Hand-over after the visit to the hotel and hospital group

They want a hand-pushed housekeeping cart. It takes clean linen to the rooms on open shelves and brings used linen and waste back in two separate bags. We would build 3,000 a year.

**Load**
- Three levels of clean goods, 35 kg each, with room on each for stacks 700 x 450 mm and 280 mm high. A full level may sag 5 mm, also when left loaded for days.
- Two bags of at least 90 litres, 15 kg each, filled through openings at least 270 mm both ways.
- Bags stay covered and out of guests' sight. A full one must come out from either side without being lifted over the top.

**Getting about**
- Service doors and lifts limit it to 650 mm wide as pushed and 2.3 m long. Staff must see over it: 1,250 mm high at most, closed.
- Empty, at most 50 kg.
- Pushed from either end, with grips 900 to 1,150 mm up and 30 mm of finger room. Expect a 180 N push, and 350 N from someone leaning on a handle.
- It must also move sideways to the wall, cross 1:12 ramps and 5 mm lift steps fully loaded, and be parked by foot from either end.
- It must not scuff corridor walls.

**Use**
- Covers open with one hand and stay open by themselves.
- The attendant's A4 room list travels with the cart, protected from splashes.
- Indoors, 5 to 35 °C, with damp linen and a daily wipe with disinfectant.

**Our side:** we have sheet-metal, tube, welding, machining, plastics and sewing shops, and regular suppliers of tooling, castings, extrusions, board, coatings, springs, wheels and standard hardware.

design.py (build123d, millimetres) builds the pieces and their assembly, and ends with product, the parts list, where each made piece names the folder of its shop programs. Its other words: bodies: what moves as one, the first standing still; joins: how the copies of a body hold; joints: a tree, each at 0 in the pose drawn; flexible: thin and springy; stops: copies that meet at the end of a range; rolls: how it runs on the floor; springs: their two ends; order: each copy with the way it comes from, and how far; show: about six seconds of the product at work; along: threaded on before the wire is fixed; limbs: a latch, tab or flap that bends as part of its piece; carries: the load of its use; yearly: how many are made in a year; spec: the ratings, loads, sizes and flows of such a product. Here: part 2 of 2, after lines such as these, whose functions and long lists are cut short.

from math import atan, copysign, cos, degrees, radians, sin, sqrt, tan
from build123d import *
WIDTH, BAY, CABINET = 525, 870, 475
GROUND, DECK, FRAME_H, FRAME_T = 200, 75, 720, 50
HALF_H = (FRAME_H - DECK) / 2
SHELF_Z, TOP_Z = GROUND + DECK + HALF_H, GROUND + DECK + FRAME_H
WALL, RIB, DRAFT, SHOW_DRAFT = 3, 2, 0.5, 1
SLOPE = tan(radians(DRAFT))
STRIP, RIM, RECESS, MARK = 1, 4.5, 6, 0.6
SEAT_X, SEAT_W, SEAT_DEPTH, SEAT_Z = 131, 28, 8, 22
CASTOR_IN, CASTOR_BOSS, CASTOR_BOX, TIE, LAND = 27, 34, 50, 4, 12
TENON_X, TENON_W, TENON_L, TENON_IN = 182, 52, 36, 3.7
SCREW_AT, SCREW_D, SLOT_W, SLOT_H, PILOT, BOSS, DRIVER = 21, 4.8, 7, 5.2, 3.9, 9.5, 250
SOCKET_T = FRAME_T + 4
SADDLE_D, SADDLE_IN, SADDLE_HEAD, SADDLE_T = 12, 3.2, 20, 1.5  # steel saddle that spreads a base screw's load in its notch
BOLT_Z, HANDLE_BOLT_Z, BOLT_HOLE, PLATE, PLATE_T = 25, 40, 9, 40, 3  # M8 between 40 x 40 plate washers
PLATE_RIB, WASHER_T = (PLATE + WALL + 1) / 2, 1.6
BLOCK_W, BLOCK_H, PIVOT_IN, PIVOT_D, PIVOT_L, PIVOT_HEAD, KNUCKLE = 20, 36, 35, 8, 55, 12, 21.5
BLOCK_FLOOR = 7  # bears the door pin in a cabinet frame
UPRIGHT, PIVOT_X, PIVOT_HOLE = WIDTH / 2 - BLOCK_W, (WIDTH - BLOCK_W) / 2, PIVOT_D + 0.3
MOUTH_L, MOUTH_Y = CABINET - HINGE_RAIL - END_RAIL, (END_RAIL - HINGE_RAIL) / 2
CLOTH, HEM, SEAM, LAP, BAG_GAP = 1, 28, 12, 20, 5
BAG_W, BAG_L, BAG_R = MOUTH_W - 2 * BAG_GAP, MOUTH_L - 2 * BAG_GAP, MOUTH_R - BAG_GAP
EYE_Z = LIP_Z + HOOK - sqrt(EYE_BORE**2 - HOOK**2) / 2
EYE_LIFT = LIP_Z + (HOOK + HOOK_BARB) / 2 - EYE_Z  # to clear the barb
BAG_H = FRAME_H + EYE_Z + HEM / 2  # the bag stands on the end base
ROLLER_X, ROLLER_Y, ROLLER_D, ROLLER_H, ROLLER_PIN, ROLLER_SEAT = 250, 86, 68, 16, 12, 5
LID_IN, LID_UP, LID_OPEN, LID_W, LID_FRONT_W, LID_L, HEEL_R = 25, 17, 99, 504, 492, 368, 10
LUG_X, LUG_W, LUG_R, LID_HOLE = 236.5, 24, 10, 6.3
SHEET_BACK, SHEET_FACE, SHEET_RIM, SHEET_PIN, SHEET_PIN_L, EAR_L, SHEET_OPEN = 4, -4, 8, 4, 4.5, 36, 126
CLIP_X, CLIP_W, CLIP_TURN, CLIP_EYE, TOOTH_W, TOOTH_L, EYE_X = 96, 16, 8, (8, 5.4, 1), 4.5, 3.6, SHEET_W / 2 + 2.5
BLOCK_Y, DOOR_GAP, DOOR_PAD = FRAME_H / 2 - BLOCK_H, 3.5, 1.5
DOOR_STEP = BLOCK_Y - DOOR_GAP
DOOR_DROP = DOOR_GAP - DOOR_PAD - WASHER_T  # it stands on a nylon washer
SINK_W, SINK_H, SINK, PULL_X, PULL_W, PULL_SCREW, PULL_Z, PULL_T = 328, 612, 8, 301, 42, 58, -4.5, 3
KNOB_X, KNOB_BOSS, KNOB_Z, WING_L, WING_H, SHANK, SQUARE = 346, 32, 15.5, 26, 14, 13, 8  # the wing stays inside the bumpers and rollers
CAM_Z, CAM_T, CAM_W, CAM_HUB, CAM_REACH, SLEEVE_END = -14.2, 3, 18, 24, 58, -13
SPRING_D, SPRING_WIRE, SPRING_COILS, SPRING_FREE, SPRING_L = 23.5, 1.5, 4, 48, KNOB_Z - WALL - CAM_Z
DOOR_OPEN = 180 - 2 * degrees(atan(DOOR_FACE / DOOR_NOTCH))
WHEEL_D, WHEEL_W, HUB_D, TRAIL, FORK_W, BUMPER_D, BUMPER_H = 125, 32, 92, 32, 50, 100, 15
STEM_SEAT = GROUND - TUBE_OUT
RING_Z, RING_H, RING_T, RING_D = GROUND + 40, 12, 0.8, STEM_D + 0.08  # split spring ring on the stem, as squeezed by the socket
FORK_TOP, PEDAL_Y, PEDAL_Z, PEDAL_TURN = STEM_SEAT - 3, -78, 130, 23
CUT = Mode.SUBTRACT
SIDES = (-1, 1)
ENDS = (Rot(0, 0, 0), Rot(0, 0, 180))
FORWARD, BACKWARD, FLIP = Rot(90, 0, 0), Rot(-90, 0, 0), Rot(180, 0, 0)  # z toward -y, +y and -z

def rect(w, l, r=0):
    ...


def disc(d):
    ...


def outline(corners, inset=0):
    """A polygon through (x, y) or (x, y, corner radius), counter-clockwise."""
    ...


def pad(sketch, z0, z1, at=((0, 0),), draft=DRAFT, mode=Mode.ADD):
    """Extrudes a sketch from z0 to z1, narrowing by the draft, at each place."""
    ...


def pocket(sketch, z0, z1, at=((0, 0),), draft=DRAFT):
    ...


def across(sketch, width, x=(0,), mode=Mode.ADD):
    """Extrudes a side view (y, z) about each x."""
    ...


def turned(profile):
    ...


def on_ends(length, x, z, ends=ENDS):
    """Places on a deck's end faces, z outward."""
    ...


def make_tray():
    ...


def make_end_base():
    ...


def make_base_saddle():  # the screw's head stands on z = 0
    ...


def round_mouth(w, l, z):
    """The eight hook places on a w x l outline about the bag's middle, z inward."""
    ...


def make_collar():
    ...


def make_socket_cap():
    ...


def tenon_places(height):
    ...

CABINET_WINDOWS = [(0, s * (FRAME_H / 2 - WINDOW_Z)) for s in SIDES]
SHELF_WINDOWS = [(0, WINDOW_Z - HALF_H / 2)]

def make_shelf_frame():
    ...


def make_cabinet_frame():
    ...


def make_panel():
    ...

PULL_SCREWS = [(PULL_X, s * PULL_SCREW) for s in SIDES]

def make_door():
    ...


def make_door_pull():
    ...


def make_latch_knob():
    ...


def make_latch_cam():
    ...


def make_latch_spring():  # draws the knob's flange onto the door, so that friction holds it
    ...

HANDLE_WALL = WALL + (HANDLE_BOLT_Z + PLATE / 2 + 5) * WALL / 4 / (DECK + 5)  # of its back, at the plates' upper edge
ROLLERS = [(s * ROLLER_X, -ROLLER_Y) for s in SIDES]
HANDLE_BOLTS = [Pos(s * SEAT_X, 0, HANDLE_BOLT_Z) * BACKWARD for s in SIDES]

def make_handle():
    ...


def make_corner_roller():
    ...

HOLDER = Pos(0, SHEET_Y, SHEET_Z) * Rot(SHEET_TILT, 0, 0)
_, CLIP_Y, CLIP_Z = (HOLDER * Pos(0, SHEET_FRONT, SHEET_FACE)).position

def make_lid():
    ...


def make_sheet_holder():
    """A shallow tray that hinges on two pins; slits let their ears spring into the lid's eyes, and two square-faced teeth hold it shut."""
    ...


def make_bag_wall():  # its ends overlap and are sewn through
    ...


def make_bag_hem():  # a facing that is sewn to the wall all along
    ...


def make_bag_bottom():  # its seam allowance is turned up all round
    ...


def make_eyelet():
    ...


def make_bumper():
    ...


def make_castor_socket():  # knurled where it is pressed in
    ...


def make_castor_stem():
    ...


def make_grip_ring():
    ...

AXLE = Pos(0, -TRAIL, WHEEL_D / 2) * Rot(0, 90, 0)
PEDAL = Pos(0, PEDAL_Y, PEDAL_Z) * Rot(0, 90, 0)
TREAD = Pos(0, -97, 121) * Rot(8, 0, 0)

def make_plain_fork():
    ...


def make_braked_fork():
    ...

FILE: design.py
def make_castor_pedal():
    with BuildPart() as p:
        across(outline([(-47, 173), (-62, 164, 30), (-86, 134, 10), (-90, 122), (-72, 122, 4), (-47, 160)]), 26)
        pocket(rect(20, 1.5), 2, -0.6, [Pos(0, -62, 164) * Rot(51, 0, 0) * Pos(0, -6 * i) for i in (2, 3, 4, 5)], 0)  # tread grooves
        pad(rect(46, 26, 8), 0, 6, [TREAD], 10)
        across(outline([(-92, 124), (-90, 108, 3), (-84, 108, 2), (-76, 124)]), 22)
        pad(disc(6), -FORK_W / 2, FORK_W / 2, [PEDAL], 0)
    return p.part

def make_pedal_cap():  # soft cover on the pedal's outer edge, which meets a wall first
    with BuildPart() as p:
        pad(rect(51, 31, 10), -2, 8, [TREAD], 10)
        pocket(rect(60, 20), -3, 9, [TREAD * Pos(0, 12)], 0)
        add(make_castor_pedal(), mode=CUT)
    return p.part


def make_castor_wheel():
    r, w = HUB_D / 2, WHEEL_W / 2
    half = [(5, FORK_W / 2 - 3.5), (5, w + 0.6), (14, w + 0.6), (22, w - 3, 4), (32, w - 3, 4), (38, w - 0.5, 3), (r - 1, w - 0.5), (r, w - 3)]
    return turned([(x, -z, *c) for x, z, *c in [(0, half[0][1])] + half] + half[::-1] + [(0, half[0][1])])


def make_castor_tyre():
    r, w = WHEEL_D / 2, WHEEL_W / 2
    return turned([(HUB_D / 2, -w, 1), (r, -w + 1, 10), (r, w - 1, 10), (HUB_D / 2, w, 1)])


# ---------------------------------------------------------------- standard parts
def screw(d, length, head, high, crown=0.4, drive=None):
    with BuildPart() as p:
        add(turned([(0, -length), (d / 2 - 0.6, -length), (d / 2, 0.6 - length), (d / 2, 0), (head / 2, 0), (head / 2, high, crown), (0, high)]))
        with BuildSketch(Plane.XY.offset(high)):
            RegularPolygon(drive / 2, 6, major_radius=False) if drive else (Rectangle(d, 1), Rectangle(1, d))
        extrude(amount=-high / 2, mode=CUT)
    return p.part


def tapping(d, length):
    return screw(d, length, 1.9 * d, 0.83 * d, 0.45 * d)


def washer(bore_d, d, t):
    return turned([(bore_d / 2, 0), (d / 2, 0), (d / 2, t), (bore_d / 2, t)])


def make_plate_washer():
    with BuildPart() as p:
        pad(rect(PLATE, PLATE, 2), 0, PLATE_T, draft=0)
        pocket(disc(BOLT_HOLE), 0, PLATE_T, draft=0)
    return p.part


def lock_nut(d, flats, hexagon, high):
    with BuildPart() as p:
        with BuildSketch():
            RegularPolygon(flats / 2, 6, major_radius=False)
        extrude(amount=hexagon)
        pad(disc(0.94 * flats), hexagon, high, draft=20)
        pocket(disc(d), 0, high, draft=0)
    return p.part


def hex_bolt(d, length, flats, high):
    with BuildPart() as p:
        with BuildSketch():
            RegularPolygon(flats / 2, 6, major_radius=False)
        extrude(amount=high)
        pad(disc(d), 0, -length, draft=0)
    return p.part


def make_door_pin():
    r = PIVOT_D / 2
    return turned([(0, -PIVOT_L), (r, -PIVOT_L, 1), (r, 0), (PIVOT_HEAD / 2, 0), (PIVOT_HEAD / 2, 2, 0.5), (0, 2)])


# ---------------------------------------------------------------- places, near cabinet first
def standing(deck, length, height):
    """The two frames that stand on a deck."""
    return [deck * end * Pos(0, FRAME_T - length / 2, DECK + height / 2) * FORWARD for end in ENDS]


def end_wall(z):
    """An end wall's thickness at that height."""
    return WALL + z * SLOPE


def screws_in(deck, length, roof, z):
    """Four screws that are driven from under a deck, through its sockets' inner walls."""
    return [deck * s * Pos(0, 0, (roof - z - 5) * SLOPE - SOCKET_T) * FLIP for s in on_ends(length, TENON_X, z)]


trays = [Pos(0, 0, z) for z in (GROUND, SHELF_Z, TOP_Z)]
bases = [end * Pos(0, -(BAY + CABINET) / 2, GROUND) for end in ENDS]
collars = [b * Pos(0, 0, DECK + FRAME_H) for b in bases]
handles = [c * Pos(0, -CABINET / 2) for c in collars]
shelf_frames = [f for t in trays[:2] for f in standing(t, BAY, HALF_H)]
cabinet_frames = [f for b in bases for f in standing(b, CABINET, FRAME_H)]
panels = [f * Pos(*w, FRAME_T) for frames, windows in [(shelf_frames, SHELF_WINDOWS), (cabinet_frames[::2], CABINET_WINDOWS)] for f in frames for w in windows]
caps = [f * t for f in standing(trays[2], BAY, 0) for t in tenon_places(0)[2:]]
cross_screws = [s for t in trays for z in (SCREW_AT, DECK - SCREW_AT) for s in screws_in(t, BAY, DECK - RECESS - WALL, z)][4:]
cross_screws += [s for c in collars for s in screws_in(c, CABINET, DECK - WALL, SCREW_AT)]
base_screws = [s * Pos(0, 0, SADDLE_T + 0.05) for b in bases for s in screws_in(b, CABINET, DECK - WALL, DECK - SCREW_AT)]  # their heads stand on the saddles
module_joints = [deck * j for deck in bases + collars for j in on_ends(CABINET, SEAT_X, BOLT_Z, ENDS[1:])]
handle_joints = [h * j for h in handles for j in HANDLE_BOLTS]
joint_washers = [j * side * Pos(0, 0, end_wall(BOLT_Z + PLATE / 2)) for side in (FLIP, Pos()) for j in module_joints]  # under the heads, then under the nuts
plates = [j * side * Pos(0, 0, wall) for side, wall in [(FLIP, HANDLE_WALL), (Pos(), end_wall(HANDLE_BOLT_Z + PLATE / 2))] for j in handle_joints]
nut_seats = [p * Pos(0, 0, PLATE_T) for p in joint_washers[8:] + plates[4:]]
doors = [b * Pos(s * PIVOT_X, CABINET / 2 - PIVOT_IN, DECK + FRAME_H / 2 - DOOR_DROP) * Plane((0, 0, 0), (0, -1, 0), (s, 0, 0)).location for b in bases for s in SIDES]
knobs = [d * Pos(KNOB_X, 0) for d in doors]
lids = [c * Pos(0, CABINET / 2 - LID_IN, DECK + LID_UP) * Rot(-turn, 0, 0) for c, turn in zip(collars, (LID_OPEN, 0))]
holders = [l * HOLDER for l in lids]
lid_axles = [l * Rot(0, 90 * s, 0) for l in lids for s in SIDES]
rollers = [h * Pos(r) for h in handles for r in ROLLERS]
bags = [c * Pos(0, MOUTH_Y, EYE_Z + HEM / 2) for c in collars]
castors = [Pos(s * (WIDTH / 2 - CASTOR_IN), y) for y in (CASTOR_IN - BAY / 2 - CABINET, BAY / 2 + CABINET - CASTOR_IN, BAY / 2 - CASTOR_IN, CASTOR_IN - BAY / 2) for s in SIDES]
# Both pins of a door are dropped in from above: the lower one's head lies on the knuckle, the upper one's in the frame's block
door_pins = [Pos(d.position) * Pos(0, 0, z) for d in doors for z in (KNUCKLE - DOOR_STEP - DOOR_PAD, DOOR_DROP + BLOCK_Y + BLOCK_FLOOR)]
door_washers = [Pos(d.position) * Pos(0, 0, DOOR_DROP - BLOCK_Y) for d in doors]
eyelets = [b * e for b in bags for e in round_mouth(BAG_W, BAG_L, -HEM / 2)]
BRAKED = 6

if __name__ == "__main__":
    def copies(piece, places, shift=Pos()):
        return [place * shift * piece for place in places]

    assembly = Compound(children=[
        *copies(make_tray(), trays),  # Tray
        *copies(make_socket_cap(), caps),  # Socket cap
        *copies(make_end_base(), bases),  # End base
        *copies(make_collar(), collars),  # Collar
        *copies(make_shelf_frame(), shelf_frames),  # Shelf frame
        *copies(make_cabinet_frame(), cabinet_frames),  # Cabinet frame
        *copies(make_panel(), panels),  # Panel
        *copies(make_handle(), handles),  # Handle
        *copies(make_corner_roller(), rollers),  # Corner roller
        *copies(make_door(), doors),  # Door
        *copies(make_door_pull(), doors),  # Door pull
        *copies(make_latch_knob(), knobs),  # Latch knob
        *copies(make_latch_cam(), knobs, Pos(0, 0, CAM_Z - CAM_T)),  # Latch cam
        *copies(make_latch_spring(), knobs, Pos(0, 0, CAM_Z)),  # Latch spring
        *copies(make_lid(), lids),  # Lid
        *copies(make_sheet_holder(), holders),  # Sheet holder
        *copies(make_bag_wall(), bags),  # Bag wall
        *copies(make_bag_hem(), bags),  # Bag hem
        *copies(make_bag_bottom(), bags, Pos(0, 0, -BAG_H)),  # Bag bottom
        *copies(make_eyelet(), eyelets),  # Eyelet
        *copies(make_bumper(), castors, Pos(0, 0, STEM_SEAT)),  # Bumper
        *copies(make_castor_socket(), castors, Pos(0, 0, STEM_SEAT)),  # Castor socket
        *copies(make_castor_stem(), castors),  # Castor stem
        *copies(make_grip_ring(), castors, Pos(0, 0, RING_Z)),  # Grip ring
        *copies(make_braked_fork(), castors[:BRAKED]),  # Braked fork
        *copies(make_plain_fork(), castors[BRAKED:]),  # Plain fork
        *copies(make_castor_pedal(), castors[:BRAKED]),  # Castor pedal
        *copies(make_pedal_cap(), castors[:BRAKED]),  # Pedal cap
        *copies(make_castor_wheel(), castors, AXLE),  # Castor wheel
        *copies(make_castor_tyre(), castors, AXLE),  # Castor tyre
        *copies(tapping(SCREW_D, 25), cross_screws),  # Cross screw
        *copies(tapping(SCREW_D, 25), base_screws),  # Base screw
        *copies(make_base_saddle(), base_screws),  # Base saddle
        *copies(screw(8, 25, 13, 8, drive=6), joint_washers[:8], Pos(0, 0, PLATE_T)),  # Joint bolt
        *copies(hex_bolt(8, 25, 13, 5.3), plates[:4], Pos(0, 0, PLATE_T)),  # Handle bolt

        *copies(make_plate_washer(), joint_washers),  # Joint washer
        *copies(make_plate_washer(), plates),  # Handle plate
        *copies(lock_nut(8, 13, 6.8, 9.2), nut_seats),  # Joint nut
        *copies(make_door_pin(), door_pins),  # Door pin
        *copies(washer(8.4, 16, WASHER_T), door_washers),  # Door washer
        *copies(tapping(3.5, 13), [d * Pos(*p, PULL_Z - PULL_T) for d in doors for p in PULL_SCREWS], FLIP),  # Pull screw
        *copies(washer(4.3, 12, 1), knobs, Pos(0, 0, CAM_Z - CAM_T - 1)),  # Cam washer
        *copies(tapping(4.2, 19), knobs, Pos(0, 0, CAM_Z - CAM_T - 1) * FLIP),  # Cam screw
        *copies(screw(6, 45, 10.5, 3.3, 3, 4), lid_axles, Pos(0, 0, LID_W / 2 + 1.9)),  # Lid screw
        *copies(lock_nut(6, 10, 5.2, 7), lid_axles, Pos(0, 0, LUG_X - LUG_W / 2 - 3.65) * FLIP),  # Lid nut
        *copies(washer(6.4, 18, WASHER_T), rollers, Pos(0, 0, ROLLER_SEAT - WASHER_T)),  # Roller washer
        *copies(tapping(5.5, 25), rollers, Pos(0, 0, ROLLER_SEAT - WASHER_T) * FLIP),  # Roller screw
    ])

GREY, TEAL, DARK, CLOTH_GREY = "#9c9da8 plastic", "#2389a6 plastic", "#4c4f58 plastic", "#66626c fabric"
CASTOR = "swivel castor 125 x 32, 100 kg, grip stem 20 x 80, plain or with pedal brake and soft pedal cap"

MADE = {
    ("PP", GREY): ["Tray", "Socket cap", "End base", "Collar", "Shelf frame", "Cabinet frame", "Handle", "Door pull", "Bumper"],
    ("PP", TEAL): ["Panel", "Corner roller", "Door", "Lid"],
    ("PP", "clear"): ["Sheet holder"],
    ("acetal (POM)", "#c3c4ca plastic"): ["Latch knob"],
    ("structural steel S355", "zinc steel"): ["Latch cam"],
    ("stainless steel 304", "stainless steel"): ["Latch spring"],
    ("mild steel S235", "zinc steel"): ["Castor socket", "Base saddle"],
    ("fabric", CLOTH_GREY): ["Bag wall", "Bag hem", "Bag bottom"],
}
CASTOR_PARTS = [("Castor stem", "mild steel S235", "zinc steel", 250), ("Braked fork", "PA6-GF30", DARK, 220), ("Plain fork", "PA6-GF30", DARK, 180),
                ("Castor pedal", "PA6", "#98a2b0 plastic", 35), ("Pedal cap", "TPE", "#b3aeb2 rubber", 4), ("Castor wheel", "PP", DARK, 130), ("Castor tyre", "TPE", "#b3aeb2 rubber", 140)]
STANDARD = {"Cross screw": "TAPPING 4.8x25", "Base screw": "TAPPING 4.8x25", "Joint bolt": "ISO4762 M8x25", "Handle bolt": "ISO4017 M8x25", "Joint nut": "ISO7040 M8",
            "Pull screw": "TAPPING 3.5x13", "Cam screw": "TAPPING 4.2x19", "Lid screw": "ISO7380 M6x45", "Lid nut": "ISO7040 M6", "Roller screw": "TAPPING 5.5x25"}
PLATE_WASHER = "square plate washer M8, 40 x 40 x 3"
HARDWARE = [("Joint washer", PLATE_WASHER, 36), ("Handle plate", PLATE_WASHER, 36), ("Roller washer", "large washer ISO 7093 M6", 3),
            ("Cam washer", "large washer ISO 7093 M4", 1), ("Door pin", "clevis pin with small head DIN 1434, 8 x 55", 23)]
UP, DOWN = (0, 0, 1), (0, 0, -1)


def names(piece, *numbers):
    return [f"{piece}-{n}" for n in numbers]


def batch(piece, n, size):
    """The nth set of that many copies."""
    return names(piece, *range((n - 1) * size + 1, n * size + 1))


def axis_of(place, way=UP):
    return Plane(place).from_local_coords(way) - place.position


def hinge(name, on, place, **more):
    return {"name": name, "type": "hinge", "on": on, "moves": name, "at": place.position, "axis": axis_of(place), **more}


def put(what, way=None, travel=60):
    step = {"put": [what] if isinstance(what, str) else what}
    return step if way is None else {**step, "from": way, "travel": travel}


def each(piece, numbers, places, way=UP, travel=30):
    """Steps that bring copies in along their own axes."""
    return [put(f"{piece}-{n}", axis_of(places[n - 1], way), travel) for n in numbers]


def driven(numbers, down):
    """Cross screws come along the driver's channel, from under a tray or from the bag's mouth."""
    return [{"put": [f"Cross screw-{n}"], "path": [axis_of(cross_screws[n - 1]) * 80, [0, 0, -90 if down else 120]]} for n in numbers]


def group(name, *steps):
    return {"group": name, "steps": list(steps)}


def fork(n):
    return f"Braked fork-{n}" if n <= BRAKED else f"Plain fork-{n - BRAKED}"


def panelled(frame_name, *numbers):
    return group(frame_name, put(frame_name), *each("Panel", numbers, panels))


def bolted(bolt, plate, places, numbers, first_nut=0):
    """Bolts between two plates each, fitted on the bench while the decks lie open, upside down."""
    steps = []
    for n in numbers:
        back = n + len(places) // 2
        for name, place in [(f"{plate}-{n}", n), (f"{bolt}-{n}", n), (f"{plate}-{back}", back), (f"Joint nut-{first_nut + n}", back)]:
            steps.append({"put": [name], "path": [axis_of(places[place - 1]) * 27, [0, 0, -70]]})
    return steps


def chassis_steps():
    return [put("Tray-1"), *[put(f"End base-{n}", axis_of(bases[n - 1], (0, -1, 0))) for n in TWO], *bolted("Joint bolt", "Joint washer", joint_washers, FOUR),
            put(batch("Castor socket", 1, 8), DOWN, 90), put(batch("Bumper", 1, 8), DOWN), *[put(castor_parts(n), DOWN, 90) for n in EIGHT]]


def frame_steps():
    steps = []
    for pair in [(1, 2), (3, 4)]:
        steps += [panelled(f"Shelf frame-{n}", n) for n in pair] + [put(f"@Shelf frame-{n}", UP) for n in pair] + [put("Tray-2", UP)] * (1 in pair)
    steps += driven(range(1, 13), True)
    for n in TWO:
        outer = f"Cabinet frame-{2 * n - 1}"
        steps += [put(f"Cabinet frame-{2 * n}", UP, 800), panelled(outer, 2 * n + 3, 2 * n + 4), put(f"@{outer}", UP)]
    return steps + each("Base saddle", EIGHT, base_screws) + each("Base screw", EIGHT, base_screws)


def door_steps(n):
    inward, along = axis_of(doors[n - 1], DOWN), axis_of(doors[n - 1], (1, 0, 0))
    return [
        group(f"door {n}", put(f"Door-{n}"), put(f"Door pull-{n}", inward), put(batch("Pull screw", n, 2), inward)),
        put(f"Door washer-{n}", -inward), put(f"@door {n}", -inward), put(f"Door pin-{2 * n}", UP, 100),
        {"put": [f"Door pin-{2 * n - 1}"], "path": [[0, 0, PIVOT_L + 3], along * 24, inward * 60]},
        put(f"Latch knob-{n}", -inward), put(f"Latch spring-{n}", inward), {"put": [f"Latch cam-{n}"], "path": [inward * 20, along * -60]},
        put(f"Cam washer-{n}", inward), put(f"Cam screw-{n}", inward)]


def top_steps():
    steps = [put("Tray-3"), put(batch("Socket cap", 1, 4), UP), *driven(range(17, 21), True)]
    for n in TWO:
        outward = axis_of(bases[n - 1], (0, -1, 0))
        rollers_on = [put(batch(piece, n, 2), DOWN) for piece in ("Corner roller", "Roller washer", "Roller screw")]
        steps += [put(f"Collar-{n}", outward), group(f"handle {n}", put(f"Handle-{n}"), *rollers_on), put(f"@handle {n}", outward)]
    steps += bolted("Joint bolt", "Joint washer", joint_washers, range(5, 9)) + bolted("Handle bolt", "Handle plate", plates, FOUR, 8)
    return [group("top", *steps), put("@top", UP), *driven(range(13, 17), True), *driven(range(21, 29), False)]


def finishing_steps(n):
    pair, lid = (2 * n - 1, 2 * n), lids[n - 1]
    teeth_first = {"put": [f"Sheet holder-{n}"], "turn": {"at": (lid * Pos(0, CLIP_Y, CLIP_Z)).position, "axis": axis_of(lid, (-1, 0, 0)), "angle": 6},
                   "path": [axis_of(lid, (0, 1, 0)) * 5, axis_of(lid, DOWN) * 60]}
    return [
        {"put": [f"Bag wall-{n}"], "in_place": "opened"}, {"put": [f"Bag hem-{n}"], "in_place": "opened"}, {"put": [f"Bag bottom-{n}"], "in_place": "opened"},
        *[{"put": [f"Eyelet-{k}"], "path": [[0, 0, EYE_LIFT], axis_of(eyelets[k - 1]) * 20]} for k in range(8 * n - 7, 8 * n + 1)],
        group(f"lid {n}", put(f"Lid-{n}"), teeth_first), put(f"@lid {n}", UP),
        *each("Lid screw", pair, lid_axles, UP, 50), *each("Lid nut", pair, lid_axles, DOWN, 16)]


def castor_parts(n):
    return [f"Castor stem-{n}", f"Grip ring-{n}", fork(n), f"Castor wheel-{n}", f"Castor tyre-{n}"] + [f"Castor pedal-{n}", f"Pedal cap-{n}"] * (n <= BRAKED)


def catch(n, side, s):
    """One of the sheet holder's catches, which a finger bends away from the holder."""
    x, root = s * CLIP_X, CLIP_Z + 20
    box = [[x - CLIP_W / 2 - 1, CLIP_Y - 5, CLIP_Z - 10], [x + CLIP_W / 2 + 1, CLIP_Y + 1, root]]
    return {"name": f"{side} catch {n}", "of": f"Lid-{n}", "box": box, "at": (lids[n - 1] * Pos(x, CLIP_Y - 2.2, root)).position, "axis": axis_of(lids[n - 1], (-1, 0, 0)), "range": [0, CLIP_TURN]}


HANDS = ("left", "right")
TWO, FOUR, EIGHT, PEDALS = range(1, 3), range(1, 5), range(1, 9), range(1, BRAKED + 1)
product = {
    "name": "Housekeeping cart",
    "yearly": 3000,
    "pieces": {
        **{n: {"folder": n.lower().replace(" ", "_"), "material": material, "finish": finish} for (material, finish), kinds in MADE.items() for n in kinds},
        **{n: {"bought": CASTOR, "material": material, "finish": finish, "grams": grams} for n, material, finish, grams in CASTOR_PARTS},
        **{n: {"bought": size, "finish": "zinc steel"} for n, size in STANDARD.items()},
        **{n: {"bought": size, "material": "mild steel S235", "finish": "zinc steel", "grams": grams} for n, size, grams in HARDWARE},
        "Door washer": {"bought": "NYLON M8"},
        "Grip ring": {"bought": CASTOR, "material": "spring steel", "finish": "zinc steel", "grams": 5, "flexible": True},
        "Eyelet": {"bought": "two-part sail eyelet, 12 mm bore", "material": "brass C260", "finish": "nickel", "grams": 2},
    },
    "bodies": {
        "frame": ["Tray-1"],
        # The lid's lock nuts are run up only until they touch; its screws and the door pins may turn with either side
        **{f"lid {n}": [f"Lid-{n}", *batch("Lid screw", n, 2), *batch("Lid nut", n, 2)] for n in TWO},
        **{f"holder {n}": [f"Sheet holder-{n}"] for n in TWO},
        **{f"door {n}": [f"Door-{n}", f"Door pull-{n}", f"Latch spring-{n}", *batch("Pull screw", n, 2), f"Door pin-{2 * n - 1}"] for n in FOUR},
        **{f"latch {n}": [f"Latch knob-{n}", f"Latch cam-{n}", f"Cam washer-{n}", f"Cam screw-{n}"] for n in FOUR},
        **{f"roller {n}": [f"Corner roller-{n}"] for n in FOUR},
        **{f"bumper {n}": [f"Bumper-{n}"] for n in EIGHT},
        **{f"swivel {n}": [fork(n)] for n in EIGHT},
        **{f"wheel {n}": [f"Castor wheel-{n}", f"Castor tyre-{n}"] for n in EIGHT},
        **{f"brake {n}": [f"Castor pedal-{n}", f"Pedal cap-{n}"] for n in PEDALS},
    },
    "joins": [
        *[[f"Panel-{n}", f"Shelf frame-{n}", "snap"] for n in FOUR],
        *[[panel, f"Cabinet frame-{2 * n - 1}", "snap"] for n in TWO for panel in batch("Panel", n + 2, 2)],
        *[[f"Sheet holder-{n}", f"Lid-{n}", "snap"] for n in TWO],
        *[[f"Door pin-{2 * n - 1}", f"Door-{n}", "rests"] for n in FOUR],
        *[[f"Door pin-{2 * n}", f"Cabinet frame-{(n + 1) // 2 * 2}", "rests"] for n in FOUR],
        *[[f"Castor socket-{n}", f"End base-{(n + 1) // 2}" if n <= 4 else "Tray-1", "press"] for n in EIGHT],
        *[[f"Grip ring-{n}", f"Castor socket-{n}", "clamp"] for n in EIGHT],  # the ring springs outward in the socket
        *[[f"Bag {part}-{n}", f"Bag wall-{n}", "sew"] for n in TWO for part in ("hem", "bottom")],
        *[[eyelet, f"Bag wall-{n}", "crimp"] for n in TWO for eyelet in batch("Eyelet", n, 8)],
        *[[eyelet, f"Collar-{n}", "linked"] for n in TWO for eyelet in batch("Eyelet", n, 8)],  # each hangs on an open, barbed hook and lifts off
    ],
    "joints": [
        # An open lid leans past its balance on its heel, and a shut one lies on the collar
        *[hinge(f"lid {n}", "frame", lid_axles[2 * n - 1], range=span, holds_by="hand") for n, span in zip(TWO, ([0, LID_OPEN], [-LID_OPEN, 0]))],
        *[hinge(f"holder {n}", f"lid {n}", holders[n - 1] * Rot(0, 90, 0), range=[0, SHEET_OPEN], holds_by=[f"Sheet holder-{n}", f"left catch {n}"],
                after={f"{side} catch {n}": CLIP_TURN for side in HANDS} | ({"lid 2": -LID_OPEN} if n == 2 else {})) for n in TWO],
        *[hinge(f"door {n}", "frame", doors[n - 1] * FORWARD, range=[0, DOOR_OPEN], after={f"latch {n}": 90}) for n in FOUR],
        *[hinge(f"latch {n}", f"door {n}", knobs[n - 1], range=[0, 90], holds_by=[f"Latch spring-{n}", f"Latch cam-{n}"]) for n in FOUR],
        *[hinge(f"roller {n}", "frame", rollers[n - 1]) for n in FOUR],
        *[hinge(f"bumper {n}", "frame", castors[n - 1] * Pos(0, 0, STEM_SEAT + BUMPER_H / 2)) for n in EIGHT],
        *[hinge(f"swivel {n}", "frame", castors[n - 1] * Pos(0, 0, FORK_TOP)) for n in EIGHT],
        *[hinge(f"wheel {n}", f"swivel {n}", castors[n - 1] * AXLE) for n in EIGHT],
        *[hinge(f"brake {n}", f"swivel {n}", castors[n - 1] * PEDAL, range=[0, PEDAL_TURN], holds_by=[f"Castor pedal-{n}", fork(n)]) for n in PEDALS],
    ],
    "limbs": [catch(n, side, s) for n in TWO for side, s in zip(HANDS, SIDES)],
    "springs": [{"copy": f"Latch spring-{n}", "from": [f"door {n}", (k * Pos(0, 0, CAM_Z + SPRING_L)).position], "to": [f"latch {n}", (k * Pos(0, 0, CAM_Z)).position]} for n, k in zip(FOUR, knobs)],
    "stops": [
        *[{"joint": f"lid {n}", "at": at, "between": [f"Lid-{n}", f"Collar-{n}"]} for n, span in zip(TWO, ([0, LID_OPEN], [-LID_OPEN, 0])) for at in span],
        *[{"joint": f"holder {n}", "at": at, "between": [f"Sheet holder-{n}", f"{stop}-{n}"]} for n in TWO for at, stop in ((0, "Lid"), (SHEET_OPEN, "Collar"))],
        *[{"joint": f"door {n}", "at": at, "between": [f"Door-{n}", f"Cabinet frame-{(n + 1) // 2 * 2 - k}"]} for n in FOUR for at, k in ((0, 1), (DOOR_OPEN, 0))],
        *[{"joint": f"latch {n}", "at": at, "between": [f"Latch cam-{n}", f"Door-{n}"]} for n in FOUR for at in (0, 90)],
        *[{"joint": f"brake {n}", "at": PEDAL_TURN, "between": [f"Castor pedal-{n}", f"Castor tyre-{n}"]} for n in PEDALS],
    ],
    "rolls": {"along": [0, 1, 0], "wheels": [[f"wheel {n}", f"Castor tyre-{n}"] for n in EIGHT]},
    "order": [*chassis_steps(), *frame_steps(), *[step for n in FOUR for step in door_steps(n)], *top_steps(),
              *finishing_steps(1), *finishing_steps(2)],
    "show": [
        {"move": {f"{side} catch 1": CLIP_TURN for side in HANDS}, "seconds": 0.2},
        {"move": {"holder 1": SHEET_OPEN}, "seconds": 0.5},
        {"move": {"holder 1": 0}, "seconds": 0.4},
        {"move": {f"{side} catch 1": 0 for side in HANDS}, "seconds": 0.1},
        {"move": {"lid 1": LID_OPEN}, "seconds": 0.8},
        {"move": {"roll": 400}, "seconds": 1.3},
        {"move": {"brake 1": PEDAL_TURN, "brake 2": PEDAL_TURN, "latch 1": 90, "latch 4": 90}, "seconds": 0.5},
        {"move": {"door 1": 105, "door 4": 105, "lid 1": 0, "lid 2": -LID_OPEN}, "seconds": 1.5},
        {"move": {"door 1": 0, "door 4": 0, "lid 2": 0}, "seconds": 1.1},
    ],
    "carries": [*[{"on": [f"Tray-{n}"], "newtons": 400} for n in (1, 2, 3)], *[{"on": [f"End base-{n}"], "newtons": 200} for n in TWO]],
    "spec": {"size": [WIDTH - 2 * CASTOR_IN + BUMPER_D, BAY + 2 * (CABINET + ROLLER_Y) + ROLLER_D, None],
             "loads": [{"on": "Handle-1", "newtons": 200, "way": [0, 1, 0]}, {"on": "Handle-2", "newtons": 400, "way": [0, 0, -1]}]},
}
